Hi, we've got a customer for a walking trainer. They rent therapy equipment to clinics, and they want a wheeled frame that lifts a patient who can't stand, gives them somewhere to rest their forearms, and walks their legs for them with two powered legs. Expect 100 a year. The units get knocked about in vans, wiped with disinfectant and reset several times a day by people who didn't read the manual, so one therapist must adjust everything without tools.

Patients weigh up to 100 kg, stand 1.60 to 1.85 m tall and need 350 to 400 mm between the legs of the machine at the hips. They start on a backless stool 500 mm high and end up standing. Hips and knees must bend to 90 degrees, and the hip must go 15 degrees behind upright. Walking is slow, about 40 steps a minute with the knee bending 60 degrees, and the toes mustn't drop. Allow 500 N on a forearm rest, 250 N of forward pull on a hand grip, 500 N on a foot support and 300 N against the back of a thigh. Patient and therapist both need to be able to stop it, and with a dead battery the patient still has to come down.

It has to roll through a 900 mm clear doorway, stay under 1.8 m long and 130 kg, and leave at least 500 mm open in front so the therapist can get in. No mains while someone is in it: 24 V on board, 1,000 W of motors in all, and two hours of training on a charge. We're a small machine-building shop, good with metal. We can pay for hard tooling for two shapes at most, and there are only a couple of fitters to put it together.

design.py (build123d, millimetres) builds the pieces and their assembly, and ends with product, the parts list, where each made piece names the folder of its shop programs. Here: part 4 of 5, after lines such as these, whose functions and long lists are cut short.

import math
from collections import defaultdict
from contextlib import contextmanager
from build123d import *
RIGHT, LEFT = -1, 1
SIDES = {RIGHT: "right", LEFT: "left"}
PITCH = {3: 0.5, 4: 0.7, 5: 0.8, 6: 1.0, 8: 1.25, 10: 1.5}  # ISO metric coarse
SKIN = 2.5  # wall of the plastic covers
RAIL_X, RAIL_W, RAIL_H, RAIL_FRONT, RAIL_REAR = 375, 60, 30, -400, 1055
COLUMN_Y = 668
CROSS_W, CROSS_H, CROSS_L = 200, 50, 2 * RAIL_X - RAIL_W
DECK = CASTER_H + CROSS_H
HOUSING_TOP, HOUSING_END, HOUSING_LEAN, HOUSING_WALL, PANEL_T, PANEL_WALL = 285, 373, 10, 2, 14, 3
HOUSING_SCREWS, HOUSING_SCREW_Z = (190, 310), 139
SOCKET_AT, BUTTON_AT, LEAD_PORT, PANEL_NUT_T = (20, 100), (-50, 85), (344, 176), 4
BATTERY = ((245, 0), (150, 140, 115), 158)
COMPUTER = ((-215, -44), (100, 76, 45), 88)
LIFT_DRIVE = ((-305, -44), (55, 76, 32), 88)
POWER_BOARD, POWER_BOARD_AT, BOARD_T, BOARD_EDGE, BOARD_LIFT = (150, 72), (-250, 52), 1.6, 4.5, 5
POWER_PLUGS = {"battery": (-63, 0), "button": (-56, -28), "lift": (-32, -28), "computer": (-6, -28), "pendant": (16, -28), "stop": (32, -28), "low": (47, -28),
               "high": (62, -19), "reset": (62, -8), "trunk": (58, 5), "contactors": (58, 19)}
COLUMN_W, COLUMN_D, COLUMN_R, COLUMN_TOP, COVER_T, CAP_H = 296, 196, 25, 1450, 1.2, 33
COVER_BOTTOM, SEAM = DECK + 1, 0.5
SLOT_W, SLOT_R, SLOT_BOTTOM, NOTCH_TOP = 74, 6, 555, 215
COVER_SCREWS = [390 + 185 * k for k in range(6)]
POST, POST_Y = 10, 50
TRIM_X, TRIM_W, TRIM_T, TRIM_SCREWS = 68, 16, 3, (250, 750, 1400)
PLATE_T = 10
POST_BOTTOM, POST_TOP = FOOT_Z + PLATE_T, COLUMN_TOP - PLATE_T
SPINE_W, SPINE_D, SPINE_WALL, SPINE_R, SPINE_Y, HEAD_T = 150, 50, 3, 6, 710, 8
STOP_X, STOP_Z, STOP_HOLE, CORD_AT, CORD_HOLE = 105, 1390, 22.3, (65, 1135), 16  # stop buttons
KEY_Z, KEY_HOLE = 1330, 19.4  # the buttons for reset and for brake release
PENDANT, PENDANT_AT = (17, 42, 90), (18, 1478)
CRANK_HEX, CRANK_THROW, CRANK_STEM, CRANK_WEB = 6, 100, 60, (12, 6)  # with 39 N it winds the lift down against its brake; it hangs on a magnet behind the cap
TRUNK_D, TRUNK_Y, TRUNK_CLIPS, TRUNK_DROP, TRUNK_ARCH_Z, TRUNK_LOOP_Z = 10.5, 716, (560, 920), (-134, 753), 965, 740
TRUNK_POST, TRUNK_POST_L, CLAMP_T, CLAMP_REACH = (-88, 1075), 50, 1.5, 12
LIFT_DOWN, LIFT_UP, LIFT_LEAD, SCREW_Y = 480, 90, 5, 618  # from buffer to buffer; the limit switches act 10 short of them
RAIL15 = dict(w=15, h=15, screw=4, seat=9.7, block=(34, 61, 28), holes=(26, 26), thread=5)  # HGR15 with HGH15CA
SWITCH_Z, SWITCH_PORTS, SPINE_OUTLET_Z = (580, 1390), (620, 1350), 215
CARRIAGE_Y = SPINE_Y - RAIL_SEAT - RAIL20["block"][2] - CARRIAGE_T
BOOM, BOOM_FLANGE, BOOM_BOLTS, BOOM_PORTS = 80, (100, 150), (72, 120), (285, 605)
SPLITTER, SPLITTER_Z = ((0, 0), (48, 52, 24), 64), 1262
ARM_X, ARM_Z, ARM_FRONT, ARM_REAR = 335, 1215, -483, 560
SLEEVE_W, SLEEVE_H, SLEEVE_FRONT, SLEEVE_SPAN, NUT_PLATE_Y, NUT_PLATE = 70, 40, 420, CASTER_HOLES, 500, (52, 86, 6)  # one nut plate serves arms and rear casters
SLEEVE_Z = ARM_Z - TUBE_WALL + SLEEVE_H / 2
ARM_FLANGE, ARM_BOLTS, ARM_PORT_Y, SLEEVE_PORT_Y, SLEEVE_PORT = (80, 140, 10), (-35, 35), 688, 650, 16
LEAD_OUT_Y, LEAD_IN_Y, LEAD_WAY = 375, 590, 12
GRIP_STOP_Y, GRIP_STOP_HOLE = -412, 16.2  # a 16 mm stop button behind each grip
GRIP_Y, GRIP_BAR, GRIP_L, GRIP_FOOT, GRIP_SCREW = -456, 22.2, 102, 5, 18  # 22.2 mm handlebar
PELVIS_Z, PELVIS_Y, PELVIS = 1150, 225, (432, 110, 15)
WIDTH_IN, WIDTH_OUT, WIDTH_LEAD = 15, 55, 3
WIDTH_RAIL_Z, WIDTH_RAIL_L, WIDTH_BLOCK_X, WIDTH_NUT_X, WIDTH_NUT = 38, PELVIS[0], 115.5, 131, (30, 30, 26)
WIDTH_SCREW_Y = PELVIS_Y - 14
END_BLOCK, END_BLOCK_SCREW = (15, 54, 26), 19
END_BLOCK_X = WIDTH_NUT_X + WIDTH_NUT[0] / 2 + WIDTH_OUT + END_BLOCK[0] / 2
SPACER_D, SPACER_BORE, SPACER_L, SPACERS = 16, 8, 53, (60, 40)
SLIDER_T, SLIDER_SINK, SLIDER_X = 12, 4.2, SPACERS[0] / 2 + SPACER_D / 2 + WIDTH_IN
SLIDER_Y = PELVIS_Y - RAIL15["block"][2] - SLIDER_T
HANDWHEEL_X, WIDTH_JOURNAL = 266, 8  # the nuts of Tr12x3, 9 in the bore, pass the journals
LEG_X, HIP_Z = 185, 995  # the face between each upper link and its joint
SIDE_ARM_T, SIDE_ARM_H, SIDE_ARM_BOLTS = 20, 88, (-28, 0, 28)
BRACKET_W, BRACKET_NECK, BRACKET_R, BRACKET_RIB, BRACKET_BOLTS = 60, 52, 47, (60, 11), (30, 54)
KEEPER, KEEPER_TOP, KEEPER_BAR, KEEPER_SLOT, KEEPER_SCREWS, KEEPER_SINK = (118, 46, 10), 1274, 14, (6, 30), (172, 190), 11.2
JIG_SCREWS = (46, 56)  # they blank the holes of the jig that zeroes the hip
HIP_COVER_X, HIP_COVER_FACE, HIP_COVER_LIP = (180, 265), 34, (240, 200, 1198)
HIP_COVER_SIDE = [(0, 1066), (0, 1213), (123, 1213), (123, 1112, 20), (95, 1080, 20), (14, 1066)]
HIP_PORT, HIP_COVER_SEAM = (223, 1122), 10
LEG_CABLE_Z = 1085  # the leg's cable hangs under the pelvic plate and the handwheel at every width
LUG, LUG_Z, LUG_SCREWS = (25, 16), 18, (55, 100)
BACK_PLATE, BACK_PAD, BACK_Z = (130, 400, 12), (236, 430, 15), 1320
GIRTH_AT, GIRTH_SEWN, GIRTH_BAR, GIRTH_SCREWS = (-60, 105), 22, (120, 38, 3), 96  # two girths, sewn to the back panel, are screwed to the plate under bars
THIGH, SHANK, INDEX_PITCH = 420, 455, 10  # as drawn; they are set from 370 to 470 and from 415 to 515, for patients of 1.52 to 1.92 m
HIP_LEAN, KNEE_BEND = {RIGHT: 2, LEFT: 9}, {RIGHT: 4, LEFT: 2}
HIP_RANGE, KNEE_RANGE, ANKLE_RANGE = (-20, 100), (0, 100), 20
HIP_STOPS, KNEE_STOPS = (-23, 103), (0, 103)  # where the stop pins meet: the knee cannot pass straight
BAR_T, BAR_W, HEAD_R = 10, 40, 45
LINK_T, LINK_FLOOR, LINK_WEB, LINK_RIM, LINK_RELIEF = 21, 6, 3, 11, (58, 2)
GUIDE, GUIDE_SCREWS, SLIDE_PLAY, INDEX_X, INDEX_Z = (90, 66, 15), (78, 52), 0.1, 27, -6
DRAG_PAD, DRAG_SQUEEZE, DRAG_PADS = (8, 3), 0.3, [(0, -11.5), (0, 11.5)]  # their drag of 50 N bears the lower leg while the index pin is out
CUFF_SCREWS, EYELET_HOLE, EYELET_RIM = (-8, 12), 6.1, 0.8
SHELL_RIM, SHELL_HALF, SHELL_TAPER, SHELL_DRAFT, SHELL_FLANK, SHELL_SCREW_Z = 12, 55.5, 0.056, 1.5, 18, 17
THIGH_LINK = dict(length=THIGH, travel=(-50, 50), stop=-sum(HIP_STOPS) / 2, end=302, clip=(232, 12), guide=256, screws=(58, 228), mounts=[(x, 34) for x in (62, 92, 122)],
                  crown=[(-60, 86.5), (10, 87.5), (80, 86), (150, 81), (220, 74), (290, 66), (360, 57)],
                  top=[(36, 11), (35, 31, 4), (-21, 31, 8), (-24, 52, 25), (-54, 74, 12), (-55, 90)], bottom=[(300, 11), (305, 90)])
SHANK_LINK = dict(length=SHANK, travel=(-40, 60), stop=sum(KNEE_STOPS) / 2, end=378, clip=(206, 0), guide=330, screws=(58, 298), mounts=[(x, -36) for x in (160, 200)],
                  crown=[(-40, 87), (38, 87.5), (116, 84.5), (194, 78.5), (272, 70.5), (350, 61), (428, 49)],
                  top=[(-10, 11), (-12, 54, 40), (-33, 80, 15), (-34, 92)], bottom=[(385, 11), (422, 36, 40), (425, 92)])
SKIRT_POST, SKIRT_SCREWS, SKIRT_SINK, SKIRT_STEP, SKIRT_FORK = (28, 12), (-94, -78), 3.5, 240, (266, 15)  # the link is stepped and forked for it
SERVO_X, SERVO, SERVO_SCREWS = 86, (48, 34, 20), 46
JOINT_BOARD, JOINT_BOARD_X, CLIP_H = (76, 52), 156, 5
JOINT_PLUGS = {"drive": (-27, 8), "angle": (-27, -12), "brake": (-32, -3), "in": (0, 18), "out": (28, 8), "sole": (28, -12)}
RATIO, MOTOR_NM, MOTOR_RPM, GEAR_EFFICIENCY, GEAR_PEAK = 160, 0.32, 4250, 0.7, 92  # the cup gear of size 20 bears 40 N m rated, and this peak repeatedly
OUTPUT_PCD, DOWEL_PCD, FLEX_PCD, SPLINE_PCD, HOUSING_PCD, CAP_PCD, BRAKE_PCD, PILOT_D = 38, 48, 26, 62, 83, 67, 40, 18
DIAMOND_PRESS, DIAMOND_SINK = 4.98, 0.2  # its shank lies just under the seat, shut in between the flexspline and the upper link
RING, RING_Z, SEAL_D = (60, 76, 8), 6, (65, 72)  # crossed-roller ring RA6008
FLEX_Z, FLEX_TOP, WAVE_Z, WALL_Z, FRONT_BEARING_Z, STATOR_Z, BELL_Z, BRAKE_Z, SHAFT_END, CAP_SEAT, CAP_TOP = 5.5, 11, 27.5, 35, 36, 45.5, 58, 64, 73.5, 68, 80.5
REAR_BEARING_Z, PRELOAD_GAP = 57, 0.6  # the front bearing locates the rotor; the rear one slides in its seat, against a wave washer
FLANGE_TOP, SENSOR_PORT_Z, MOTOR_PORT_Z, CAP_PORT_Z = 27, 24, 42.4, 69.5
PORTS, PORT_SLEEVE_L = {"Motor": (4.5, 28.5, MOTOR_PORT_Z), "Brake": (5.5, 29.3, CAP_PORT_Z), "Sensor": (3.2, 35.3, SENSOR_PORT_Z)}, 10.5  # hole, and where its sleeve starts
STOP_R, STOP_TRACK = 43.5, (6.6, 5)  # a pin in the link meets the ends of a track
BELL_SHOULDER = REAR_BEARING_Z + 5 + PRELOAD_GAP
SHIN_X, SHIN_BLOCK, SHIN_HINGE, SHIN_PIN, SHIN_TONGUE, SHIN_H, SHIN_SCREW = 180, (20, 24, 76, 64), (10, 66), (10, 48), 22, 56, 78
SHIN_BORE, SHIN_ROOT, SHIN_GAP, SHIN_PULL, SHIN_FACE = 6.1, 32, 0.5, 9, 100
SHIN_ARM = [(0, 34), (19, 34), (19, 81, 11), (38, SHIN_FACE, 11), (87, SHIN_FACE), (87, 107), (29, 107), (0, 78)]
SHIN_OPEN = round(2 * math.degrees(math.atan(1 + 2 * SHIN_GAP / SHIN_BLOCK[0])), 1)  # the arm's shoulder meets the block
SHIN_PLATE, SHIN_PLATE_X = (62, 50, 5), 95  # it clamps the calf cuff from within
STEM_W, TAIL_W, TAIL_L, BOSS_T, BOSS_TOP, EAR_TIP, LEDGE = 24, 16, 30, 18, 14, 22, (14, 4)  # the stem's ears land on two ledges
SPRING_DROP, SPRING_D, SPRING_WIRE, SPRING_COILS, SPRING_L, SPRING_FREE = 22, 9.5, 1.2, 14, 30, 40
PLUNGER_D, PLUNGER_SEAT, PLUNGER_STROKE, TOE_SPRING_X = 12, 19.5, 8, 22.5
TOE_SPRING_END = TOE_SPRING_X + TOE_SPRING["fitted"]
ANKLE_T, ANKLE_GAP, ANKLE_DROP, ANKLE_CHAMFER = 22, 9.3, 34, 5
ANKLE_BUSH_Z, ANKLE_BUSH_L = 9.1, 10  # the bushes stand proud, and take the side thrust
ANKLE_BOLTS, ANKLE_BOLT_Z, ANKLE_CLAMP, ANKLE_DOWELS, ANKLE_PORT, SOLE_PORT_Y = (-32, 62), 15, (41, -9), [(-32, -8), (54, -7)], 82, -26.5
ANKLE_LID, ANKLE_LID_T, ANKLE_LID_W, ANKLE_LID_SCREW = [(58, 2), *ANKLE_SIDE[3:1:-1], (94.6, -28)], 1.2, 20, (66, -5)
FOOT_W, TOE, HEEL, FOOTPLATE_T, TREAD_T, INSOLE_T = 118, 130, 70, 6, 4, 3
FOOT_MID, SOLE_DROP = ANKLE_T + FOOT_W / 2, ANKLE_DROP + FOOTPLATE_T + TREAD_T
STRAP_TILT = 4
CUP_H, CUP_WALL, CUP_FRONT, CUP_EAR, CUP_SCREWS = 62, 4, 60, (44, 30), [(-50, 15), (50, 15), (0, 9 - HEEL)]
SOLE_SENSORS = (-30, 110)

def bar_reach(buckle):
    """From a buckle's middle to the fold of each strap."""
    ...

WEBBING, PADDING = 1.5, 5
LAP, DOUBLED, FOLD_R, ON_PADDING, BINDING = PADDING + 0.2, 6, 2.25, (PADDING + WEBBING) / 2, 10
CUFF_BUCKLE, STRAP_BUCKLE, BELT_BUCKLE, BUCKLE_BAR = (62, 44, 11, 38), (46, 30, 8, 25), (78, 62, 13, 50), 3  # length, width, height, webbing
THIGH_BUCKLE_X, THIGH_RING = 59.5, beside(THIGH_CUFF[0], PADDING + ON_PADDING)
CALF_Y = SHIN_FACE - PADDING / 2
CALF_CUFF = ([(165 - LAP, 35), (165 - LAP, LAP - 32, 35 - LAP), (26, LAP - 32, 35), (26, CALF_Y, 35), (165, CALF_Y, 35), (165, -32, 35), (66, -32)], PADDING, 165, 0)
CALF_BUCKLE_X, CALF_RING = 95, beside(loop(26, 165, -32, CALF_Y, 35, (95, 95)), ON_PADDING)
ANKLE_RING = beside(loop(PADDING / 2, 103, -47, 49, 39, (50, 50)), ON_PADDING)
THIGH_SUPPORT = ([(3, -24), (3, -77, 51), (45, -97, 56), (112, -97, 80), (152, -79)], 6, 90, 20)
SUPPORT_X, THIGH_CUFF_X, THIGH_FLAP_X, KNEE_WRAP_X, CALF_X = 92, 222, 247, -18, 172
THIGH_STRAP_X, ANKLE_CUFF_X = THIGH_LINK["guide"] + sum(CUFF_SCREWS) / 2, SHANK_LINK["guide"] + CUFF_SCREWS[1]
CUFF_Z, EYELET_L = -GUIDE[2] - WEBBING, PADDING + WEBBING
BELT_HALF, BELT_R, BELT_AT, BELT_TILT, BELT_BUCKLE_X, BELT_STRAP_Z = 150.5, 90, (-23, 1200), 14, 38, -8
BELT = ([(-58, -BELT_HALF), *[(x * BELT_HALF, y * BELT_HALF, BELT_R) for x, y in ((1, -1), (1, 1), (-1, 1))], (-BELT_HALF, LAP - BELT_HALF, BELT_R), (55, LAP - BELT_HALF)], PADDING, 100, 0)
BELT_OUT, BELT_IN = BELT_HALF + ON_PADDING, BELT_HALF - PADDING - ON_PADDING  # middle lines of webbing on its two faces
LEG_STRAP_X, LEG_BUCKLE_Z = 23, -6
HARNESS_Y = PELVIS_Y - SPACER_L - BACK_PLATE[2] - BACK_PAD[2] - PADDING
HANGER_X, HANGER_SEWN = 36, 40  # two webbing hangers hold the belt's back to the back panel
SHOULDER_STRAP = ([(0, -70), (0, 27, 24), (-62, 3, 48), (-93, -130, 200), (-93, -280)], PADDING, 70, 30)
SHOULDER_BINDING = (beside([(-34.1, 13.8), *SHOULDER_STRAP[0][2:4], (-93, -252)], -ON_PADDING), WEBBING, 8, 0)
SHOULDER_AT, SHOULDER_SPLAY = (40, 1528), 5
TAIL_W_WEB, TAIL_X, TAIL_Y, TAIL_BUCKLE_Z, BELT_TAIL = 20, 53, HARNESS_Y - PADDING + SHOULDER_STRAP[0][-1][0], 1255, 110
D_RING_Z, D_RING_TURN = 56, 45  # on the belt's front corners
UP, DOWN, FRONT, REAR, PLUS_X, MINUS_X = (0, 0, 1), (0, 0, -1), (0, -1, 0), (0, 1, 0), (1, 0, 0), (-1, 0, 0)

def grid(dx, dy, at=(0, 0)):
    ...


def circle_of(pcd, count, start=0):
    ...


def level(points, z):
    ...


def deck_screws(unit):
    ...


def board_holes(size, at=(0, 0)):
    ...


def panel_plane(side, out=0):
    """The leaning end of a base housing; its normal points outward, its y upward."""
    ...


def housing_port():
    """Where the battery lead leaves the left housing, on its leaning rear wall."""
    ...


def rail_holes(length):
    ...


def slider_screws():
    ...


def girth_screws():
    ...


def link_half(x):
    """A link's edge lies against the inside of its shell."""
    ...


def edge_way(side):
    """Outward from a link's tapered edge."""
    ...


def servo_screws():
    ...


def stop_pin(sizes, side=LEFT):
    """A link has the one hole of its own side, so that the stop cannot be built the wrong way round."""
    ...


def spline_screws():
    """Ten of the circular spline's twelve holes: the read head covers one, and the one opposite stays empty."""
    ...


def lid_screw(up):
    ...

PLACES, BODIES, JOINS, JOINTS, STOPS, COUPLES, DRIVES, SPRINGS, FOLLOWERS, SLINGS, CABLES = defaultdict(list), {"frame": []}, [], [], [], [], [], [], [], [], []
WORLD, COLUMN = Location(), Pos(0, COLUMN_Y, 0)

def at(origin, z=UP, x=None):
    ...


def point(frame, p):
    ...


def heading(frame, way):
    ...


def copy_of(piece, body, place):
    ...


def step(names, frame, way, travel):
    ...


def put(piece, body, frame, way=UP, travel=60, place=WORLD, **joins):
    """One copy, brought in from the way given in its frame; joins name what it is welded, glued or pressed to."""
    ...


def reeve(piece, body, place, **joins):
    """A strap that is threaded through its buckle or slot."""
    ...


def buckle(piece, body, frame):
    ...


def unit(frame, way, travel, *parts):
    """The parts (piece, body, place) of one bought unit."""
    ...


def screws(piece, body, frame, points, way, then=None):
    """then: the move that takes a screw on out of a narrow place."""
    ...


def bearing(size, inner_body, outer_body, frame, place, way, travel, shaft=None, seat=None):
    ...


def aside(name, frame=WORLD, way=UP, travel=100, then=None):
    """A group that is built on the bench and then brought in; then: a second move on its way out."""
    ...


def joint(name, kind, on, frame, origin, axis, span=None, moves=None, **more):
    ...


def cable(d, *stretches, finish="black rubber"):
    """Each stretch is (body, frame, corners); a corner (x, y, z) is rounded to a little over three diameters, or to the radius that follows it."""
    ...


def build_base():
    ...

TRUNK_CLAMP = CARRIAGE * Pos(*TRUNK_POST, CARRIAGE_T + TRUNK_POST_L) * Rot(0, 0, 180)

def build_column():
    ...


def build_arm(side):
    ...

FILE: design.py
BELLOWS = {"Lower side bellows": (SLOT_W + 6, SLOT_BOTTOM - 10, SLEEVE_Z - SLEEVE_H / 2, LIFT_UP), "Upper side bellows": (SLOT_W + 6, SLEEVE_Z + SLEEVE_H / 2, POST_TOP, LIFT_DOWN),
           "Lower front bellows": (2 * TRIM_X - POST - 2, SLOT_BOTTOM - 10, PELVIS_Z - BOOM / 2, LIFT_UP), "Upper front bellows": (2 * TRIM_X - POST - 2, PELVIS_Z + BOOM / 2, POST_TOP, LIFT_DOWN)}


def panel_part(piece, nut, frame, wall):
    """It comes from outside, and its nut draws it against the panel."""
    name = put(piece, "frame", frame, UP, 50)
    put(nut, "frame", frame, DOWN, 40, Pos(0, 0, -wall - PANEL_NUT_T))
    return name


def close_base():
    deck = COLUMN * Pos(0, 0, DECK)
    for piece, sizes in (("Battery", BATTERY), ("Computer", COMPUTER), ("Lift drive", LIFT_DRIVE)):
        put(piece, "frame", deck, place=Pos(*sizes[0]))
        screws("Screw M3x6", "frame", deck, level(deck_screws(sizes), 2), UP)
    fit_board("Power board", "frame", deck * Pos(*POWER_BOARD_AT), POWER_BOARD)
    for side, name in SIDES.items():
        with aside(f"{name} base housing", travel=160):
            housing = put(f"{name.title()} housing", "frame", COLUMN)
            put("Socket panel" if side == RIGHT else "Plain panel", "frame", COLUMN, (side, 0, 0), 20, Rot(0, 0, 90 + side * 90), glue=housing)
            if side == RIGHT:
                socket = panel_part("Battery socket", "Panel nut M16", panel_spot(SOCKET_AT), PANEL_WALL)
                panel_part("Power button", "Panel nut M19", panel_spot(BUTTON_AT), PANEL_WALL)
        if side == LEFT:
            put("Battery grommet", "frame", COLUMN * Location(housing_port()), UP, 12, press=housing)
        screws("Button screw M3x6", "frame", COLUMN, [(side * x, CROSS_W / 2 + HOUSING_WALL, HOUSING_SCREW_Z) for x in HOUSING_SCREWS], REAR)
    put("Battery plug", "frame", panel_spot(SOCKET_AT), place=Pos(0, 0, 4), press=socket)  # it latches by a push-pull sleeve


def close_column(magnets):
    inside = COLUMN_W / 2 - COVER_T
    for piece, (_, low, *_) in BELLOWS.items():  # they hold by adhesive-backed hook tape, and come off by hand
        ends = [(f"Cross arm-{k + 1}", f"{name.title()} cover-1", Rot(0, 0, side * 90) * Pos(0, -inside, low)) for k, (side, name) in enumerate(SIDES.items())]
        for carrier, cover, place in ends if "side" in piece else [("Boom-1", "Front panel-1", Pos(0, COVER_T - COLUMN_D / 2, low))]:
            SLINGS.append([put(piece, "frame", COLUMN * place, FRONT, 20, glue=[carrier, cover if "Lower" in piece else "Top plate-1"]), "frame", "carriage"])
    with aside("rear cover", way=REAR, travel=120):
        rear = put("Rear cover", "frame", COLUMN)
        put("Cord grommet", "frame", COLUMN * at((-COLUMN_W / 2, *CORD_AT), MINUS_X), UP, 12, press=rear)
        for side in SIDES:
            panel_part("Stop button", "Panel nut M22", COLUMN * at((side * STOP_X, COLUMN_D / 2, STOP_Z), REAR), COVER_T)
            panel_part("Reset button" if side == RIGHT else "Release button", "Panel nut M19", COLUMN * at((side * STOP_X, COLUMN_D / 2, KEY_Z), REAR), COVER_T)
    put("Front panel", "frame", COLUMN, FRONT, 20, at((0, COVER_T - COLUMN_D / 2, (COVER_BOTTOM + SLOT_BOTTOM) / 2), FRONT, PLUS_X), glue=["Front post-1", "Front post-2"])  # tape holds it until the trims clamp it
    for side, name in SIDES.items():
        put(f"{name.title()} cover", "frame", COLUMN, FRONT, 110)
        screws("Cover screw M4x8", "frame", COLUMN, [(side * COLUMN_W / 2, y * POST_Y, z) for y in (-1, 1) for z in COVER_SCREWS], (side, 0, 0))
        put("Trim", "frame", COLUMN, FRONT, 20, Pos(side * TRIM_X, -COLUMN_D / 2, 0))
        screws("Button screw M4x12", "frame", COLUMN, [(side * TRIM_X, -COLUMN_D / 2 - TRIM_T, z) for z in TRIM_SCREWS], FRONT)
    _, back = unit(COLUMN * Pos(-COLUMN_W / 2, *PENDANT_AT), MINUS_X, 60, ("Pendant", "frame", WORLD), ("Pendant plate", "frame", at((0, 0, COLUMN_TOP + CAP_H / 2 - PENDANT_AT[1]), MINUS_X)))
    JOINS.append([back, magnets[0], "magnet"])
    put("Hand crank", "frame", COLUMN, REAR, 20, at((0, (COLUMN_D + CRANK_WEB[0]) / 2, COLUMN_TOP + CAP_H / 2 + 2), PLUS_X, DOWN), magnet=magnets[1])


def panel_spot(spot):
    return COLUMN * Location(panel_plane(RIGHT, PANEL_T)) * Pos(-spot[0], spot[1], 0)


def fit_board(piece, body, frame, size):
    step([copy_of("Board spacer", body, frame * Pos(*p)) for p in board_holes(size)], frame, UP, 20)
    put(piece, body, frame, place=Pos(0, 0, BOARD_LIFT))
    screws("Screw M3x12", body, frame, level(board_holes(size), BOARD_LIFT + BOARD_T), UP)


def build_pelvis():
    face, t = at((0, PELVIS_Y, PELVIS_Z), FRONT, PLUS_X), PELVIS[2]
    put("Pelvic plate", "carriage", face, place=Pos(0, 0, -t))
    screws("Screw M10x22", "carriage", face, level(grid(*BOOM_BOLTS[::-1]), -t - PLATE_T), DOWN)
    for y in (-1, 1):
        rail = face * Pos(0, y * WIDTH_RAIL_Z, 0) * Rot(0, 0, 90)
        put("Width rail", "carriage", rail)
        screws("Screw M4x20", "carriage", rail, [(0, x, RAIL15["seat"]) for x in rail_holes(WIDTH_RAIL_L)], UP)
        for side, name in SIDES.items():
            put("Width runner", f"{name} pelvis", rail, (0, -side, 0), 140, Pos(0, -side * WIDTH_BLOCK_X, 0))
    axis = at((0, WIDTH_SCREW_Y, PELVIS_Z), PLUS_X)
    spindle, *nuts = unit(WORLD, FRONT, 50, ("Width screw", "width crank", axis),
                          *[("Width nut", f"{name} pelvis", face * Pos(side * WIDTH_NUT_X, 0, RAIL15["block"][2])) for side, name in SIDES.items()])
    joint("width crank", "hinge", "carriage", axis, (0, 0, 0), UP, (-WIDTH_IN * 360 / WIDTH_LEAD, WIDTH_OUT * 360 / WIDTH_LEAD))
    ends = {}
    for side, name in SIDES.items():
        with aside(f"{name} end block", way=(side, 0, 0), travel=100):
            ends[side] = put("End block", "carriage", face, place=Pos(side * END_BLOCK_X, 0, 0))
            put("Screw bush", "carriage", axis, (0, 0, side), 20, Pos(0, 0, side * END_BLOCK_X - END_BLOCK[0] / 2), press=ends[side])
        screws("Screw M5x30", "carriage", face, [(side * END_BLOCK_X, y * END_BLOCK_SCREW, END_BLOCK[2] - 6) for y in (-1, 1)], UP)
    put("Handwheel", "width crank", axis, place=Pos(0, 0, HANDWHEEL_X))
    screws("Set screw M4x6", "width crank", axis, [(10, 0, HANDWHEEL_X + 4)], PLUS_X)
    sliders = {}
    for (side, name), nut in zip(SIDES.items(), nuts):
        body, slider = f"{name} pelvis", at((0, SLIDER_Y + SLIDER_T, PELVIS_Z), FRONT, (side, 0, 0))
        arm = at((side * LEG_X, 0, PELVIS_Z), (side, 0, 0), REAR)
        with aside(f"{name} side arm", way=FRONT):
            sliders[side] = put("Width slider", body, slider)
            put("Side arm", body, arm, MINUS_X)
            screws("Screw M6x20", body, slider, [(LEG_X + SIDE_ARM_T / 2, y, 6.5) for y in SIDE_ARM_BOLTS], DOWN)
        screws("Screw M4x12", body, slider, level(slider_screws(), SLIDER_T - SLIDER_SINK), UP)
        put("Cover lug", body, arm, place=Pos(0, side * LUG_Z, SIDE_ARM_T))
        screws("Screw M4x35", body, arm, [(x, side * LUG_Z, SIDE_ARM_T + LUG[0]) for x in LUG_SCREWS], UP)
        joint(f"{name} width", "slide", "carriage", face, (side * WIDTH_BLOCK_X, 0, 0), (side, 0, 0), (-WIDTH_IN, WIDTH_OUT), body)
        COUPLES.append({"follows": f"{name} width", "drive": "width crank", "ratio": WIDTH_LEAD / 360, "between": [nut, spindle], "unit": True})
        STOPS.append({"joint": f"{name} width", "at": WIDTH_OUT, "between": [nut, ends[side]]})
    spacers = step([copy_of("Back spacer", "carriage", face * Pos(*p)) for p in grid(*SPACERS)], face, UP, 40)
    STOPS.extend({"joint": f"{name} width", "at": -WIDTH_IN, "between": [sliders[side], spacers[1 + side]]} for side, name in SIDES.items())
    put("Back plate", "carriage", face, place=Pos(0, BACK_Z - PELVIS_Z, SPACER_L))
    screws("Screw M6x75", "carriage", face, level(grid(*SPACERS), SPACER_L + BACK_PLATE[2]), UP)


def build_joint(name, link_name, upper, lower, frame, above):
    """The drive of a hip or knee, in the head of the lower link; its hub belongs to the upper one."""
    rotor = f"{name} rotor"
    inner, outer = unit(frame, UP, 30, ("Roller ring inner", upper, Pos(0, 0, RING_Z)), ("Roller ring outer", lower, Pos(0, 0, RING_Z)))
    hub = put("Hub", upper, above, UP, 40, press=inner)
    put("Output seal", lower, frame, DOWN, 15, press=link_name)
    put("Hub spacer", upper, frame, DOWN, 15)
    for p in circle_of(DOWEL_PCD, 2, 90):
        put("Dowel 4x12", upper, above, DOWN, 15, Pos(*p, -6), press=hub)
    put("Diamond pin", upper, above, UP, 15, Pos(FLEX_PCD / 2, 0, FLEX_Z - DIAMOND_SINK), press=hub)
    put("Angle ring", upper, frame, UP, 20, glue=hub)
    flexspline = put("Flexspline", upper, above, UP, 30)
    screws("Screw M4x10", upper, above, level(circle_of(FLEX_PCD, 6, 30), FLEX_TOP), UP)
    with aside(f"{name} motor", frame, UP, 40):
        housing = put("Joint housing", lower, frame)
        front, seated = bearing(6801, rotor, lower, frame, Pos(0, 0, FRONT_BEARING_Z), UP, 30)
        stator = put("Stator", lower, frame, UP, 25, glue=housing)
        shaft = put("Rotor shaft", rotor, frame, UP, 40, press=front)
        magnets = put("Rotor", rotor, frame, UP, 40, glue=shaft)
        bearing(688, rotor, lower, frame, Pos(0, 0, REAR_BEARING_Z), UP, 25, shaft)
        put("Wave washer", lower, frame, UP, 20, Pos(0, 0, BELL_SHOULDER - PRELOAD_GAP))
        put("End bell", lower, frame, UP, 30)
        _, disc = unit(frame, UP, 20, ("Brake body", lower, WORLD), ("Brake disc", rotor, WORLD))
        JOINS.extend([[seated, housing, "glue"], [disc, shaft, "glue"]])
        screws("Screw M3x10", lower, frame, level(circle_of(BRAKE_PCD, 2, 90), SHAFT_END - 3.5), UP)
        put("Encoder magnet", rotor, frame, UP, 10, Pos(0, 0, SHAFT_END), glue=shaft)
        put("Motor encoder", lower, frame, UP, 10, glue=f"Brake body-{len(PLACES['Brake body'])}")
        cap = put("Joint cap", lower, frame, UP, 25)
        screws("Screw M3x16", lower, frame, level(circle_of(CAP_PCD, 4, 45), CAP_SEAT), UP)
        put("Circular spline", lower, frame, DOWN, 25)
        screws("Screw M3x14", lower, frame, level(spline_screws(), WAVE_Z), DOWN)
        wave = put("Wave generator", rotor, frame, DOWN, 25, glue=shaft)
        put("Read head", lower, frame, DOWN, 20, glue=housing)
        for port, (_, r, z) in PORTS.items():
            put(f"{port} lead sleeve", lower, frame, PLUS_X, 15, at((r, 0, z), PLUS_X), press=cap if port == "Brake" else housing)
    screws("Screw M3x12", lower, frame, level(circle_of(HOUSING_PCD, 6, 30), FLANGE_TOP), UP)
    put("Cable saddle", lower, frame, MINUS_X, 10, glue=housing)
    joint(rotor, "hinge", lower, frame, (0, 0, STATOR_Z), heading(frame.inverse(), MINUS_X if "hip" in name else PLUS_X))
    COUPLES.append({"follows": rotor, "drive": name, "ratio": RATIO, "between": [wave, flexspline], "unit": True})
    DRIVES.append({"joint": name, "by": [stator, magnets], "rated": round(MOTOR_NM * RATIO * GEAR_EFFICIENCY), "peak": GEAR_PEAK, "speed": round(MOTOR_RPM * 6 / RATIO), "brake": True})


def build_link(side, part, joint_name, upper, frame, above):
    """A thigh or shank with its drive and electronics."""
    body, sizes = f"{SIDES[side]} {part}", THIGH_LINK if part == "thigh" else SHANK_LINK
    link_name = put(f"{SIDES[side].title()} {part} link", body, frame)
    pin = put("Hard dowel 6x20", body, frame, DOWN, 25, Pos(*stop_pin(sizes, side), 0.5 - STOP_TRACK[1]), press=link_name)
    build_joint(f"{SIDES[side]} {joint_name}", link_name, upper, body, frame, above)
    put("Servo drive", body, frame, place=Pos(SERVO_X, 0, LINK_FLOOR))
    screws("Screw M3x8", body, frame, level(servo_screws(), LINK_FLOOR + 3), UP)
    fit_board("Joint board", body, frame * Pos(JOINT_BOARD_X, 0, LINK_FLOOR), JOINT_BOARD)
    put("Cable clip", body, frame, UP, 15, Pos(sizes["clip"][0], side * sizes["clip"][1], LINK_T), glue=link_name)
    return link_name, pin


def fit_guide(side, part, slider, sizes, frame):
    """The guide shuts the slider in; its index pin sets the length."""
    name, guide_at = f"{SIDES[side]} {part}", frame * Pos(sizes["guide"], 0, 0)
    with aside(f"{name} guide", frame, DOWN, 30):
        guide = put("Guide", name, guide_at)
        dowel = put("Dowel 6x14", name, guide_at, place=Pos(-INDEX_X, 0, -GUIDE[2]), press=guide)
        for p in DRAG_PADS:
            put("Drag pad", name, guide_at, UP, 20, Pos(*p, DRAG_SQUEEZE - BAR_T - DRAG_PAD[1]), glue=guide)
    screws("Screw M5x20", name, guide_at, level(grid(*GUIDE_SCREWS), 5.5 - GUIDE[2]), DOWN)
    plunger = guide_at * at((INDEX_X, -side * GUIDE[1] / 2, INDEX_Z), (0, -side, 0), (side, 0, 0))
    case, pin = unit(plunger, UP, 25, ("Plunger body", name, WORLD), ("Plunger pin", f"{name} pin", WORLD))
    joint(f"{name} pin", "slide", name, plunger, (0, 0, 0), UP, (0, 6), holds_by=[case, pin])
    joint(f"{name} length", "slide", name, frame, (sizes["guide"], 0, -BAR_T / 2), PLUS_X, sizes["travel"], f"{name} slider", holds_by=[pin, slider], after={f"{name} pin": 6})
    STOPS.extend({"joint": f"{name} length", "at": end, "between": [slider, dowel]} for end in sizes["travel"])


def fit_shell(part, body, sizes, frame):
    put(f"{part.title()} shell", body, frame, UP, 90)
    for way in (-1, 1):
        seats = [Vector(x, way * link_half(x), SHELL_SCREW_Z) + edge_way(way) * (SKIN + 0.2) for x in sizes["screws"]]
        screws("Button screw M3x8", body, frame, seats, edge_way(way))


def plan(frame, side, x, z):
    """Frame of a cuff: x inward, y forward."""
    return frame * at((x, 0, z), (-side, 0, 0), DOWN)

def build_foot(side, ankle):
    name = SIDES[side]
    body, stem = f"{name} foot", f"{name} shank slider"
    foot = ankle * at((0, 0, -BAR_T / 2), (0, 0, -side), (0, -side, 0))  # x forward, y up
    slider = put("Shank slider", stem, ankle)
    put("Hard dowel 12x36", stem, foot, UP, 40, Pos(0, 0, -18), press=slider)
    with aside(f"{name} ankle body", foot, DOWN, 30):
        first = put("Ankle body", body, foot)
        put("Ankle bush", body, foot, UP, 20, Pos(0, 0, -ANKLE_BUSH_Z - ANKLE_BUSH_L), press=first)
        for p in ANKLE_DOWELS:
            put("Dowel 4x12", body, foot, UP, 20, Pos(*p, -6), press=first)
        put("Sole amplifier", body, foot, UP, 30, Pos(ANKLE_PORT, -18.5, -15), glue=first)
    line = foot * at((0, -SPRING_DROP, 0), PLUS_X)
    with aside(f"{name} toe spring", foot, UP, 25):
        plunger = put("Spring plunger", f"{name} spring plunger", line)
        toe = put("Toe spring", body, line, UP, 50, Pos(0, 0, TOE_SPRING_X))
    heel = put("Ankle spring", body, foot, UP, 20, at((-TAIL_W / 2, -SPRING_DROP, 0), MINUS_X))
    SPRINGS.extend({"copy": spring, "from": [pressed, point(line, (0, 0, start))], "to": [body, point(line, (0, 0, end))]}
                   for spring, pressed, start, end in ((toe, f"{name} spring plunger", TOE_SPRING_X, TOE_SPRING_END), (heel, stem, -TAIL_W / 2, -TAIL_W / 2 - SPRING_L)))
    with aside(f"{name} ankle cover", foot, UP, 30):
        half = put("Ankle cover", body, foot)
        put("Ankle bush", body, foot, DOWN, 20, Pos(0, 0, ANKLE_BUSH_Z), press=half)
    screws("Screw M4x20", body, foot, [(*ANKLE_CLAMP, ANKLE_T - 12)], UP)
    put("Ankle lid", body, foot, (1, 1, 0), 15)
    screws("Screw M3x6", body, foot, [lid_screw(ANKLE_LID_T)], REAR)
    under = ANKLE_DROP + FOOTPLATE_T
    top = ankle * at((ANKLE_DROP, 0, -BAR_T / 2 - FOOT_MID), MINUS_X, (0, 0, -side))  # y forward, z up
    with aside(f"{name} footplate", ankle, PLUS_X, 80):
        footplate = put("Footplate", body, plan(ankle, side, under - FOOTPLATE_T / 2, -BAR_T / 2))
        cup = put("Heel cup", body, top)
        screws("Tapping screw 2.9x13", body, top, level(CUP_SCREWS, -FOOTPLATE_T), DOWN)
        for y in SOLE_SENSORS:
            put("Sole sensor", body, top, place=Pos(0, y, 0), glue=footplate)
        put("Insole", body, top, UP, 70, glue=footplate)
        put("Ratchet strap", body, top, UP, 60, Pos(0, *CUP_EAR) * Rot(-STRAP_TILT, 0, 0) * Rot(0, 90 - side * 90, 0))
        for way in (-1, 1):
            screws("Sunk screw M4x8", body, top, [(way * (FOOT_W / 2 - 1), *CUP_EAR)], (way, 0, 0))
    screws("Button screw M5x16", body, foot, [(x, -under, way * ANKLE_BOLT_Z) for x in ANKLE_BOLTS for way in (-1, 1)], FRONT)
    put("Tread", body, ankle, PLUS_X, 20, plan(WORLD, side, under + TREAD_T / 2, -BAR_T / 2), glue=footplate)
    joint(f"{name} ankle", "hinge", stem, foot, (0, 0, 0), UP, (-ANKLE_RANGE, ANKLE_RANGE), body)
    joint(f"{name} spring plunger", "slide", body, line, (0, 0, PLUNGER_SEAT), UP, (0, PLUNGER_STROKE))
    FOLLOWERS.append({"joint": f"{name} spring plunger", "between": [plunger, slider], "toward": -1})
    STOPS.extend({"joint": f"{name} ankle", "at": way * ANKLE_RANGE, "between": [slider, first]} for way in (-1, 1))
    STOPS.extend({"joint": f"{name} spring plunger", "at": end, "between": [plunger, first]} for end in (0, PLUNGER_STROKE))
    return slider, foot, top


def screw_cuff(body, frame, xs):
    """Eyelets hold cuff and strap together, and screws hold both to the guide."""
    for x in xs:
        put("Eyelet", body, frame * at((x, 0, CUFF_Z - PADDING), DOWN), UP, 10)
    screws("Button screw M4x12", body, frame, [(x, 0, CUFF_Z - PADDING - EYELET_RIM) for x in xs], DOWN)


def build_gate(side, shank, link_name, block_name, gate):
    """The calf cuff opens behind, and swings forward on the shin arm when the pin is pulled."""
    lower, body = f"{SIDES[side]} shank", f"{SIDES[side]} shin gate"
    frame, calf = plan(shank, side, SHIN_X, 0), plan(shank, side, CALF_X, 0)
    with aside(body, calf, REAR, 160):
        arm = put("Shin arm", body, frame)
        with aside(f"{SIDES[side]} calf cuff", frame, FRONT, 20):
            cuff = put("Calf cuff", body, frame)
            for way in (-1, 1):
                put("Calf binding", body, frame, (0, 0, way), 20, Pos(0, 0, way * (CALF_CUFF[2] - BINDING) / 2), sew=cuff)
            socket, _ = buckle("Cuff buckle", body, calf * at((CALF_BUCKLE_X, CALF_RING[1][1] + WEBBING / 2, 0), FRONT, PLUS_X))
            reeve("Calf tab", body, calf, sew=[cuff, socket])
            reeve("Calf strap", body, calf, sew=cuff)
        put("Shin plate", body, frame, FRONT, 20, at((SHIN_PLATE_X, CALF_Y - PADDING / 2, 0), FRONT, PLUS_X))
        screws("Button screw M5x16", body, frame, [(SHIN_SCREW, SHIN_ARM[5][1], 0)], REAR)
        put("Shin pad", body, calf, (0, 0, side), 200, glue=cuff)  # hook tape
    put("Hinge bolt", lower, gate, UP, 70, Pos(0, SHIN_HINGE[1], SHIN_BLOCK[3] / 2))
    top = gate * Pos(0, SHIN_PIN[1], SHIN_BLOCK[3] / 2)
    case, pin = unit(top, UP, 35, ("Pull pin body", lower, WORLD), ("Pull pin", f"{body} pin", WORLD))
    joint(f"{body} pin", "slide", lower, top, (0, 0, 0), UP, (0, SHIN_PULL), holds_by=[case, pin])
    joint(body, "hinge", lower, frame, (*SHIN_HINGE, 0), UP, (0, SHIN_OPEN), holds_by=[pin, arm], after={f"{body} pin": SHIN_PULL})
    STOPS.extend({"joint": body, "at": end, "between": [arm, other]} for end, other in ((0, link_name), (SHIN_OPEN, block_name)))


def build_leg(side):
    name, hip = SIDES[side], Pos(side * LEG_X, 0, HIP_Z)
    hang = at((0, 0, 0), (side, 0, 0), DOWN)
    bracket, thigh = hip * hang, hip * Rot(HIP_LEAN[side], 0, 0) * hang
    knee = thigh * Pos(THIGH, 0, 0)
    shank = knee * Rot(0, 0, side * KNEE_BEND[side])
    pelvis, upper, slide, lower = (f"{name} {part}" for part in ("pelvis", "thigh", "thigh slider", "shank"))
    joint(f"{name} hip", "hinge", pelvis, hip, (0, 0, 0), MINUS_X, [a + HIP_LEAN[side] for a in HIP_RANGE], upper)
    with aside(f"{name} leg", way=DOWN, travel=130):
        build_link(side, "thigh", "hip", pelvis, thigh, bracket)
        put("Hip bracket", pelvis, bracket, DOWN, 20)
        screws("Screw M4x10", pelvis, bracket, level(circle_of(OUTPUT_PCD, 6), 5 - BAR_T), DOWN)
        screws("Button screw M3x6", pelvis, bracket, [(-x, 0, -BAR_T) for x in JIG_SCREWS], DOWN)
        keeper = put("Belt keeper", pelvis, bracket, DOWN, 20, Pos(0, 0, -BAR_T - KEEPER[2]))
        screws("Keeper screw M5x16", pelvis, bracket, [(-x, 0, -BAR_T - KEEPER[2]) for x in KEEPER_SCREWS], DOWN)
        with aside(f"{name} lower leg", thigh, DOWN, 110):
            link_name, pin = build_link(side, "shank", "knee", slide, shank, knee)
            slider = put("Thigh slider", slide, knee, DOWN, 20)
            screws("Screw M4x10", slide, knee, level(circle_of(OUTPUT_PCD, 6), 5 - BAR_T), DOWN)
            with aside(f"{name} foot", shank, DOWN, 40):
                stem, foot, sole_top = build_foot(side, shank * Pos(SHANK, 0, 0))
            fit_guide(side, "shank", stem, SHANK_LINK, shank)
            gate = shank * at((SHIN_X, 0, -SHIN_BLOCK[0] / 2), MINUS_X, (0, 0, -side))
            block_name = put("Shin block", lower, gate, (side, 0, 0), 20)
            screws("Button screw M5x30", lower, shank, [(x, side * y, -SHIN_BLOCK[0]) for x, y in SHANK_LINK["mounts"]], DOWN)
        fit_guide(side, "thigh", slider, THIGH_LINK, thigh)
        support = put("Thigh support", upper, plan(thigh, side, SUPPORT_X, 0), PLUS_X, 20)
        screws("Button screw M5x16", upper, thigh, [(x, side * y, -THIGH_SUPPORT[1]) for x, y in THIGH_LINK["mounts"]], DOWN)
        put("Thigh skirt", slide, knee, UP, 70)
        screws("Tapping screw 2.9x16", slide, knee, [(x, 0, SKIRT_SINK - BAR_T) for x in SKIRT_SCREWS], DOWN)
        fit_shell("thigh", upper, THIGH_LINK, thigh)
        fit_shell("shank", lower, SHANK_LINK, shank)

        put("Support pad", upper, plan(thigh, side, SUPPORT_X, 0), REAR, 30, glue=support)
        with aside(f"{name} thigh cuff", thigh, DOWN, 12):
            inner = put("Thigh cuff", upper, plan(thigh, side, THIGH_CUFF_X, CUFF_Z))
            put("Thigh flap", upper, plan(thigh, side, THIGH_FLAP_X, CUFF_Z), PLUS_X, 130, sew=inner)
            frame = plan(thigh, side, THIGH_STRAP_X, CUFF_Z)
            socket, _ = buckle("Cuff buckle", upper, frame * at((THIGH_BUCKLE_X, THIGH_RING[2][1] - WEBBING / 2, 0), REAR, PLUS_X))
            reeve("Thigh strap", upper, frame, sew=[inner, socket])
        screw_cuff(upper, thigh, [THIGH_LINK["guide"] + x for x in CUFF_SCREWS])
        frame = plan(knee, side, KNEE_WRAP_X, -BAR_T)  # it only steadies the leg, and holds to the slider by adhesive-backed hook tape
        put("Knee strap", slide, frame, PLUS_X, 70, sew=put("Knee wrap", slide, frame, PLUS_X, 12, glue=slider))
        build_gate(side, shank, link_name, block_name, gate)
        with aside(f"{name} ankle cuff", shank, DOWN, 12):
            frame = plan(shank, side, ANKLE_CUFF_X, CUFF_Z)
            cuff = put("Ankle cuff", lower, frame)
            socket, _ = buckle("Strap buckle", lower, frame * at((ANKLE_RING[3][0] - WEBBING / 2, 1, 0), PLUS_X, FRONT))
            reeve("Ankle strap", lower, frame, sew=[cuff, socket])
        screw_cuff(lower, shank, [ANKLE_CUFF_X])
    screws("Screw M6x20", pelvis, bracket, level(grid(*BRACKET_BOLTS[::-1], (HIP_Z - PELVIS_Z, 0)), SIDE_ARM_T - 9), UP)
    put(f"{name.title()} hip cover", pelvis, WORLD, UP, 170)
    for y, way in ((HIP_COVER_FACE, FRONT), (HIP_COVER_SIDE[2][0], REAR)):
        screws("Button screw M4x8", pelvis, WORLD, [(side * (LEG_X + SIDE_ARM_T + 15), y, PELVIS_Z + LUG_Z)], way)
    joint(f"{name} knee", "hinge", slide, Pos(knee.position), (0, 0, 0), PLUS_X, [a - KNEE_BEND[side] for a in KNEE_RANGE], lower)
    STOPS.append({"joint": f"{name} knee", "at": KNEE_STOPS[0] - KNEE_BEND[side], "between": [pin, slider]})
    wire_leg(side, thigh, shank, foot, sole_top)
    return keeper


def tab(piece, frame, reach, **joins):
    """A fold of webbing round a bar that lies so far toward the frame's -x."""
    return reeve(piece, "carriage", frame * at((-reach, 0, 0), FRONT, PLUS_X), **joins)


def build_belt(waist):
    belt = put("Belt", "carriage", waist)
    liner = put("Belt liner", "carriage", waist, UP, 110, sew=belt)
    top, _ = (put("Belt binding", "carriage", waist, (0, 0, way), 20, Pos(0, 0, way * (BELT[2] - BINDING) / 2), sew=belt) for way in (1, -1))
    socket, _ = buckle("Belt buckle", "carriage", waist * at((BELT_BUCKLE_X, WEBBING / 2 - BELT_OUT, BELT_STRAP_Z), FRONT, MINUS_X))
    strap = reeve("Belt strap", "carriage", waist * Pos(0, 0, BELT_STRAP_Z), sew=[belt, socket])
    put("Belt tail", "carriage", waist, MINUS_X, 20, at((BELT_IN - WEBBING / 2, 30, -60), PLUS_X, REAR), sew=liner)
    for side in SIDES:
        lock = waist * at((side * LEG_STRAP_X, LAP - BELT_IN - WEBBING / 2, LEG_BUCKLE_Z), REAR, DOWN)
        socket, _ = buckle("Cuff buckle", "carriage", lock)
        tab("Leg tab", lock, bar_reach(CUFF_BUCKLE), sew=[liner, socket])
        reeve("Leg strap", "carriage", waist * at((side * LEG_STRAP_X, 0, 0), PLUS_X, REAR), sew=liner)
        corner = waist * Pos(side * (BELT_HALF - BELT_R), BELT_R - BELT_HALF + LAP * (side == RIGHT), D_RING_Z) * Rot(0, 0, side * D_RING_TURN)
        eye = corner * at((0, -BELT_R - ON_PADDING - WEBBING / 2, 0), FRONT, UP)
        tab("Shoulder tab", eye, 0, sew=[top, put("D-ring", "carriage", eye, UP, 20)])
    return liner, strap


def build_harness(keepers):
    """The patient's weight goes from the leg straps into the belt, and from there by the side straps into the hip brackets; hangers and shoulder straps hold the belt a second time, by the back plate."""
    face = at((0, PELVIS_Y - SPACER_L - BACK_PLATE[2], BACK_Z), FRONT, PLUS_X)
    with aside("harness", travel=480):
        panel = put("Back panel", "carriage", face, place=Pos(0, 0, BACK_PAD[2]))
        put("Back pad", "carriage", face, DOWN, 30, glue=panel)
        for y in GIRTH_AT:
            put("Girth", "carriage", face, DOWN, 30, at((0, y, 0), REAR, PLUS_X), sew=panel)
        hangers = [put("Belt hanger", "carriage", WORLD, FRONT, 20, at((side * HANGER_X, 0, 0), PLUS_X, REAR), sew=panel) for side in SIDES]
        with aside("belt", way=FRONT):
            liner, belt_strap = build_belt(Pos(0, *BELT_AT) * Rot(BELT_TILT, 0, 0))
        JOINS.extend([belt_strap, hanger, "sew"] for hanger in hangers)
        for side in SIDES:
            hang = Pos(side * SHOULDER_AT[0], HARNESS_Y - PADDING / 2, SHOULDER_AT[1]) * Rot(0, -side * SHOULDER_SPLAY, 0) * at((0, 0, 0), PLUS_X, REAR)
            with aside(f"{SIDES[side]} shoulder strap", travel=320):
                strap = put("Shoulder strap", "carriage", hang)
                put("Shoulder liner", "carriage", hang, UP, 80, sew=strap)
                for way in (-1, 1):
                    put("Shoulder binding", "carriage", hang, (0, 0, way), 20, Pos(0, 0, way * (SHOULDER_STRAP[2] - SHOULDER_BINDING[2]) / 2), sew=strap)
            JOINS.append([strap, panel, "sew"])
            lock = at((side * TAIL_X, TAIL_Y, TAIL_BUCKLE_Z), FRONT, DOWN)
            socket, _ = buckle("Strap buckle", "carriage", lock)
            tab("Shoulder tab", lock, bar_reach(STRAP_BUCKLE), sew=[strap, socket])
            reeve("Short tail" if side == RIGHT else "Long tail", "carriage", at((side * TAIL_X, 0, 0), PLUS_X, REAR), sew=liner)
    for y in GIRTH_AT:
        bar = face * Pos(0, y, -BACK_PLATE[2] - WEBBING - GIRTH_BAR[2])
        put("Girth bar", "carriage", bar, DOWN, 20)
        screws("Button screw M5x16", "carriage", bar, level(girth_screws(), 0), DOWN)
    for (side, name), keeper in zip(SIDES.items(), keepers):
        strap = reeve("Side strap", "carriage", at((0, 0, 0), (0, -side, 0), (side, 0, 0)), sew=belt_strap, tie=keeper)
        SLINGS.append([strap, "carriage", f"{name} pelvis"])


# Supply. Battery: 25.2 V lithium-ion (29.4 V full), 20 Ah, 60 A, 100 A peak, with its own protection. There is no mains in the machine.
# Its thin charging lead is parked in the end panel's socket, where the plug closes a link in series with the power button:
# with the lead on the charger (29.4 V, 4 A, not part of the machine) the drives cannot start.
# Drive rail, battery voltage, 44 A rated and 85 A peak: 10 mm2 through two contactors in series to the fuse block; lift 30 A (4 mm2), trunk 40 A (6 mm2), each leg 20 A in the splitter (2.5 mm2, XT60).
# Logic rail, battery voltage, 3 A fuse on the power board, through button and link: computer, pendant, contactor coils, splitter, joint boards (72 V regulators behind a suppressor).
# Stops: two buttons behind the column and one behind each grip lie in series in two channels; each channel holds a latch relay on the power board, and that one contactor.
# The latches close only by the reset button, and only while both contactors' mirror contacts show them open.
# Brakes: each drive feeds its brake from the drive rail, so that a stop closes all five.
# Release: the reserve pack, through a button that must be held, lifts the four brakes of the legs, which then bend by hand. The lift's brake stays shut; the crank lowers the lift with no power at all.
# Lift: motor (20 A, 25 A peak), brake and encoder on the lift drive; limit switches on the power board.
# Splitter on the carriage: takes the trunk (both rails, release, stop channels and CAN), the load cell, the grip stops and the thumb stick, and has a socket for each leg.
# Each hip and knee: motor (6 A, 15 A peak, 1 mm2) and motor encoder on the servo drive (XT30); brake and read head on the joint board.
# Sole sensors: on the amplifier in the ankle, and from there on the shank's joint board; the lead's fold pays out as the shank is lengthened.
def plug(name, height):
    """A cable's last two points, down onto a plug of a joint board."""
    x, y = JOINT_PLUGS[name]
    return [(JOINT_BOARD_X + x, y, z) for z in (height, LINK_FLOOR + BOARD_LIFT + BOARD_T)]


def power_plug(name, height):
    x, y = (a + b for a, b in zip(POWER_PLUGS[name], POWER_BOARD_AT))
    return [(x, COLUMN_Y + y, z) for z in (height, DECK + BOARD_LIFT + BOARD_T)]


def wire_link(body, frame):
    drive, top = SERVO_X - SERVO[0] / 2, LINK_FLOOR + SERVO[2]
    cable(3.6, (body, frame, [(27.5, 0, MOTOR_PORT_Z), (drive + 10, 0, MOTOR_PORT_Z), (drive + 10, 0, top)]))
    cable(2, (body, frame, [(24, 1.2, CAP_PORT_Z), (48, 1.2, CAP_PORT_Z), (100, -2, 50), *plug("brake", 40)]))
    cable(1.5, (body, frame, [(15, -1.3, SHAFT_END + 2.5), (22, -1.3, SHAFT_END + 2.5), (27.5, -1.3, CAP_PORT_Z), (48, -1.3, CAP_PORT_Z), (drive + 20, -6, 52), (drive + 20, -6, top)]))
    cable(2, (body, frame, [(35, 0, SENSOR_PORT_Z), (49, 0, SENSOR_PORT_Z), (60, -11, 31), *plug("angle", 31)]))
    cable(4.5, (body, frame, [(98, 8, top), (98, 8, 45), *plug("drive", 45)]))


def wire_leg(side, thigh, shank, foot, sole_top):
    name, ahead = SIDES[side], -side
    pelvis, upper, lower = (f"{name} {part}" for part in ("pelvis", "thigh", "shank"))
    x, z, clip, lane = side * HIP_PORT[0], HIP_PORT[1], LINK_T + CLIP_H, side * THIGH_LINK["clip"][1]
    cable(7, ("carriage", WORLD, [(side * 18, CARRIAGE_Y - SPLITTER[1][2], 1275), (side * 18, BOOM_PORTS[1], 1275), (side * 68, BOOM_PORTS[1], 1275), (side * 68, BOOM_PORTS[1], PELVIS_Z),
                                  (side * 20, BOOM_PORTS[1], PELVIS_Z), (side * 20, BOOM_PORTS[0], PELVIS_Z), (side * 100, BOOM_PORTS[0], PELVIS_Z)]),
          (pelvis, WORLD, [(side * 190, 360, LEG_CABLE_Z), (x, 300, LEG_CABLE_Z), (x, 180, LEG_CABLE_Z), (x, 135, z), (x, 85, z), (side * 253, 25, 1100), (side * 250, 18, 1058)]),
          (upper, thigh, [(-42, ahead * 30, 42), (-8, ahead * 44, 38), (50, ahead * 42, 38), (112, ahead * 20, 54), *plug("in", 54)]))
    cable(5.5, (upper, thigh, [*plug("out", 46)[::-1], (220, lane, clip), (280, lane, clip), (366, lane, clip), (366, ahead * 12, 128)]),
          (lower, shank, [(-30, ahead * -32, 124), (-46, ahead * -35, 38), (0, ahead * -44, 38), (50, ahead * -42, 38), (112, ahead * -20, 54), *plug("in", 54)]))
    cable(3, (lower, shank, [*plug("sole", 27)[::-1], (197, 0, clip), (225, 0, clip), (250, ahead * -21, 30), (385, ahead * -21, 30), (385, 0, 30), (305, 0, 30), (305, ahead * 21, 30),
                             (412, ahead * 21, clip), (426, ahead * 30, 20)]),
          (f"{name} foot", foot, [(ANKLE_PORT - 12, 40, 0), (ANKLE_PORT, 22, 0), (ANKLE_PORT, -11, 0)]))
    port = ANKLE_DROP + SOLE_PORT_Y
    for y, lane in zip(SOLE_SENSORS, (-0.8, 0.8)):
        cable(1, (f"{name} foot", sole_top, [(-side * 10, y, 1), (-side * 30, y, 1), (-side * 40, ANKLE_PORT + lane - 12 * (y < 0), 1)][:3 if y < 0 else 2]
                  + [(-side * 48, ANKLE_PORT + lane, 4), (-side * 54, ANKLE_PORT + lane, port), (-side * (FOOT_MID - 6), ANKLE_PORT + lane, port)]))
    wire_link(upper, thigh)
    wire_link(lower, shank)


def wire_drives():
    """From the battery over the units on the spine's flanks to the lift and the trunk."""
    cable(6.5, ("frame", WORLD, [(170, 688, 200), (112, 688, 200), (112, 688, 262), (112, 716, 262)]))
    cable(6.5, ("frame", WORLD, [(112, 716, 298), (112, 688, 298), (112, 688, 358), (112, 716, 358)]))
    cable(6.5, ("frame", WORLD, [(95, 716, 392), (95, 688, 392), (95, 684, 305), (-92, 684, 305), (-92, 711, 305)]))
    cable(6.5, ("frame", WORLD, [(170, 660, 200), (95, 660, 200), (95, 660, 325), (-100, 660, 325), (-100, 711, 325)]))
    cable(7.5, ("frame", WORLD, [(-100, 716, 295), (-100, 716, 255), (-100, 692, 204), (-190, 692, 204), (-305, 640, 225), (-305, 640, DECK + LIFT_DRIVE[1][2])]))
    cable(7.5, ("frame", WORLD, [(-305, 600, DECK + LIFT_DRIVE[1][2]), (-305, 600, 235), (-230, 650, 235), (-180, 650, 204), (-90, 650, 204), (-90, SCREW_Y, 250), (-27, SCREW_Y, 250)]))
    rise, (x, y, _) = (-SPINE_W / 2 - CLAMP_T - TRUNK_D / 2, TRUNK_Y), point(TRUNK_CLAMP, (CLAMP_REACH, 0, CLAMP_T + TRUNK_D / 2))
    arch, sag = math.dist(rise, TRUNK_DROP) / 2 - 0.3, math.dist(TRUNK_DROP, (x, y)) / 2 - 0.3
    cable(TRUNK_D, ("frame", WORLD, [(*rise, 365), (*rise, TRUNK_ARCH_Z, arch), (*TRUNK_DROP, TRUNK_ARCH_Z, arch)]),
          ("carriage", WORLD, [(*TRUNK_DROP, TRUNK_LOOP_Z, sag), (x, y, TRUNK_LOOP_Z, sag), (x, y, 1335), (0, 645, 1335), (0, 645, SPLITTER_Z + SPLITTER[1][0] / 2)]))


def wire_signals():
    """The thin leads of the column, which end on the power board."""
    behind = SPINE_Y + SPINE_D + 2.4
    cable(4, ("frame", WORLD, [(170, 638, 204), (-215, 638, 204), *power_plug("battery", 204)]))
    cable(3, ("frame", WORLD, [(100, 735, 310), (100, 735, 345)]))
    cable(3, ("frame", WORLD, [(100, 735, 405), (100, 735, 445)]))
    cable(3, ("frame", WORLD, [(STOP_X - 4, 728, 515), (STOP_X - 4, 728, KEY_Z), (STOP_X - 4, 741, KEY_Z)]))
    cable(3, ("frame", WORLD, [(STOP_X + 4, 741, KEY_Z), (STOP_X + 4, 728, KEY_Z), (STOP_X + 4, 728, 1290), (82, 740, 1290), (82, behind, 1290), (-80, behind, 1290), (-80, 742, 1290), (-80, 742, 365)]))
    cable(3, ("frame", WORLD, [(STOP_X, 734, STOP_Z), (STOP_X, 720, STOP_Z), (82, 720, STOP_Z - 30), (82, behind, STOP_Z - 30), (-82, behind, STOP_Z - 30), (-82, 720, STOP_Z - 30), (4 - STOP_X, 720, STOP_Z), (4 - STOP_X, 734, STOP_Z)]))
    starts = {"stop": [(-STOP_X - 4, 734, STOP_Z), (-STOP_X - 4, 720, STOP_Z), (-STOP_X - 14, 720, STOP_Z - 90), (-89, 756, 1240), (-89, 756, 250)],
              "reset": [(-STOP_X, 741, KEY_Z), (-STOP_X, 728, KEY_Z), (-STOP_X, 728, 1300), (-84, 756, 1250), (-84, 756, 245)],
              "contactors": [(82, 716, 352), (82, 698, 352), (82, 698, 320), (-80, 698, 320), (-80, 698, 230)],
              "trunk": [(-84, 744, 295), (-84, 744, 265)]}
    for k, (name, z, port) in enumerate(zip(("low", "high"), SWITCH_Z, SWITCH_PORTS)):
        y = SPINE_Y + 21 + 8 * k
        starts[name] = [(0, SPINE_Y - 12, z + math.copysign(11, port - z)), (0, SPINE_Y - 12, port), (0, y, port), (0, y, SPINE_OUTLET_Z), (-92 - 4 * k, y, SPINE_OUTLET_Z)]
    for lane, (name, start) in enumerate(starts.items()):
        y, z = 684 - 4 * lane, 186 + 4 * (lane % 3)
        cable(3, ("frame", WORLD, start + [(-88 - 2 * lane, y, z), (-165, y, z), *power_plug(name, z)]))
    y, z = COLUMN_Y + CORD_AT[0], CORD_AT[1]
    cable(5, ("frame", WORLD, [(-157, COLUMN_Y + PENDANT_AT[0], PENDANT_AT[1] - PENDANT[2]), (-157, COLUMN_Y + PENDANT_AT[0], 1365), (-160, 745, 1340), (-166, 748, 1180), (-170, y, z), (-110, y, z), (-96, 757, 1060),
                               (-96, 757, 270), (-118, 730, 240), (-118, 658, 210), (-204, 658, 210), *power_plug("pendant", 210)]), finish="white plastic")


def wire_arms():
    beam, splitter = ARM_Z + RAIL_H / 2, SPLITTER_Z + SPLITTER[1][0] / 2

    def inward(side, up):
        return [(side * ARM_X, SLEEVE_PORT_Y, SLEEVE_Z + up), (side * 280, SLEEVE_PORT_Y, SLEEVE_Z + up), (side * 200, ARM_PORT_Y, SLEEVE_Z + up), (side * (86 + up), ARM_PORT_Y, SLEEVE_Z + up),
                (side * (86 + up), ARM_PORT_Y, 1316), (side * 18, 641 + 2 * up, 1316), (side * 18, 641 + 2 * up, splitter)]

    for side in SIDES:
        x = side * ARM_X
        cable(3, ("carriage", WORLD, [(x + 6, GRIP_STOP_Y, beam), (x - 8, GRIP_STOP_Y, beam), (x - 8, LEAD_IN_Y, beam + 4), *inward(side, 2)]))
    cable(3, ("carriage", WORLD, [(-ARM_X, GRIP_Y, ARM_Z + RAIL_H + 132), (-ARM_X, GRIP_Y, beam - 5), (-18 - ARM_X, GRIP_STOP_Y, beam - 5), (18 - ARM_X, -340, beam - 5), (18 - ARM_X, LEAD_OUT_Y, beam),
                                  (18 - ARM_X, LEAD_OUT_Y, 1170), (-330, 440, 1050), (-338, 470, 1045), (-ARM_X - 20, LEAD_IN_Y, 1190), (-ARM_X - 20, LEAD_IN_Y, SLEEVE_Z - 2), *inward(RIGHT, -2)]))
    cable(3, ("carriage", WORLD, [(15, SCREW_Y, 1087), (54, SCREW_Y, 1087), (54, 636, 1130), (54, 636, 1252), (SPLITTER[1][1] / 2, 636, 1252)]))


def wire_frame():
    socket, button = panel_spot(SOCKET_AT), panel_spot(BUTTON_AT)
    x, z = LEAD_PORT
    put("Cable clip", "frame", at((-405, 750, 115), MINUS_X, REAR), UP, 15, glue="Rail-1")  # keeps the parked charging lead within the rear wheels' reach
    cable(5, ("frame", WORLD, [(320, 715, z), (x, 715, z), (x, 800, z), (-410, 800, z), (-410, 800, 115), (-410, 720, 115)]), ("frame", socket, [(0, 0, 60), (0, 0, 34)]))
    cable(3, ("frame", socket, [(0, 0, -20), (0, 0, -42)]), ("frame", button, [(-4, 0, -42), (-4, 0, -25)]))
    cable(3, ("frame", button, [(4, 0, -25), (4, 0, -52)]), ("frame", WORLD, power_plug("button", 200)))
    cable(4, ("frame", WORLD, [*power_plug("computer", 222)[::-1], (-240, 625, 222), (-240, 625, DECK + COMPUTER[1][2])]))
    cable(3, ("frame", WORLD, [*power_plug("lift", 200)[::-1], (-290, 655, 200), (-290, 655, DECK + LIFT_DRIVE[1][2])]))
    wire_drives()
    wire_signals()
    wire_arms()


def lay_out():
    build_base()
    magnets = build_column()
    for side in SIDES:
        build_arm(side)
    close_base()
    close_column(magnets)
    build_pelvis()
    build_harness([build_leg(side) for side in SIDES])
    wire_frame()


def copies(piece, shape):
    return [place * shape for place in PLACES[piece]]


def threads(points, way, d, depth, pitch=None, male=False):
    return [{"male": male, "d": d, "pitch": pitch or PITCH[d], "from": list(p), "to": list(Vector(p) + Vector(way) * depth)} for p in points]


def sole_depth(hip, knee, ankle):
    """How far below the hip axis a sole's lowest point lies."""
    thigh, shank, tilt = (math.radians(a) for a in (hip, hip - knee, hip - knee + ankle))
    return THIGH * math.cos(thigh) + SHANK * math.cos(shank) + SOLE_DROP * math.cos(tilt) + max(HEEL * math.sin(tilt), -TOE * math.sin(tilt))


def exercise(*poses, parts=3):
    show, height = [], 0
    for (*start, _), (*end, seconds) in zip([poses[0], *poses], poses):
        for k in range(1, parts + 1):
            legs = [[a + (b - a) * k / parts for a, b in zip(*pair)] for pair in zip(start, end)]
            move = {"lift": round(max(sole_depth(*leg) for leg in legs) + 3 - HIP_Z, 1)}
            for (side, name), (hip, knee, ankle) in zip(SIDES.items(), legs):
                move |= {f"{name} hip": round(hip + HIP_LEAN[side], 1), f"{name} knee": round(knee - KNEE_BEND[side], 1), f"{name} ankle": round(ankle, 1)}
            if not show or move != show[-1]["move"]:
                show.append({"move": move, "seconds": round(max(seconds / parts, abs(move["lift"] - height) / 80), 2), "steady": True})
            height = move["lift"]
    return show + [{"move": dict.fromkeys(move, 0), "seconds": 1.2}]


STAND, SWING, STRIKE, PUSH, SQUAT = (2, 4, 2), (24, 56, 0), (16, 4, 0), (-12, 8, 14), (35, 53, 18)
STEEL, AL6061, AL6063, AL7075, AL5052 = "mild steel S235", "aluminium 6061-T6", "aluminium 6063-T6", "aluminium 7075-T6", "aluminium 5052-H32"
WHITE, SHELL_WHITE, GRAPHITE, BLACK_PAINT, BLACK = "#e4e6e8 paint", "#e2e8e8 plastic", "#3c4248 paint", "black paint", "#1c1e20 plastic"
ANODISED, NYLON = "#1b1f22 anodised aluminium", "#1a1c1d fabric"
STANDARDS = {"Screw": "ISO4762", "Button screw": "ISO7380", "Cover screw": "ISO7380", "Tapping screw": "TAPPING", "Set screw": "ISO4026", "Sunk screw": "ISO10642", "Keeper screw": "ISO10642", "Dowel": "ISO2338"}


def made(name, material, finish, **more):
    return {"folder": name.lower().replace(" ", "_"), "material": material, "finish": finish, **more}
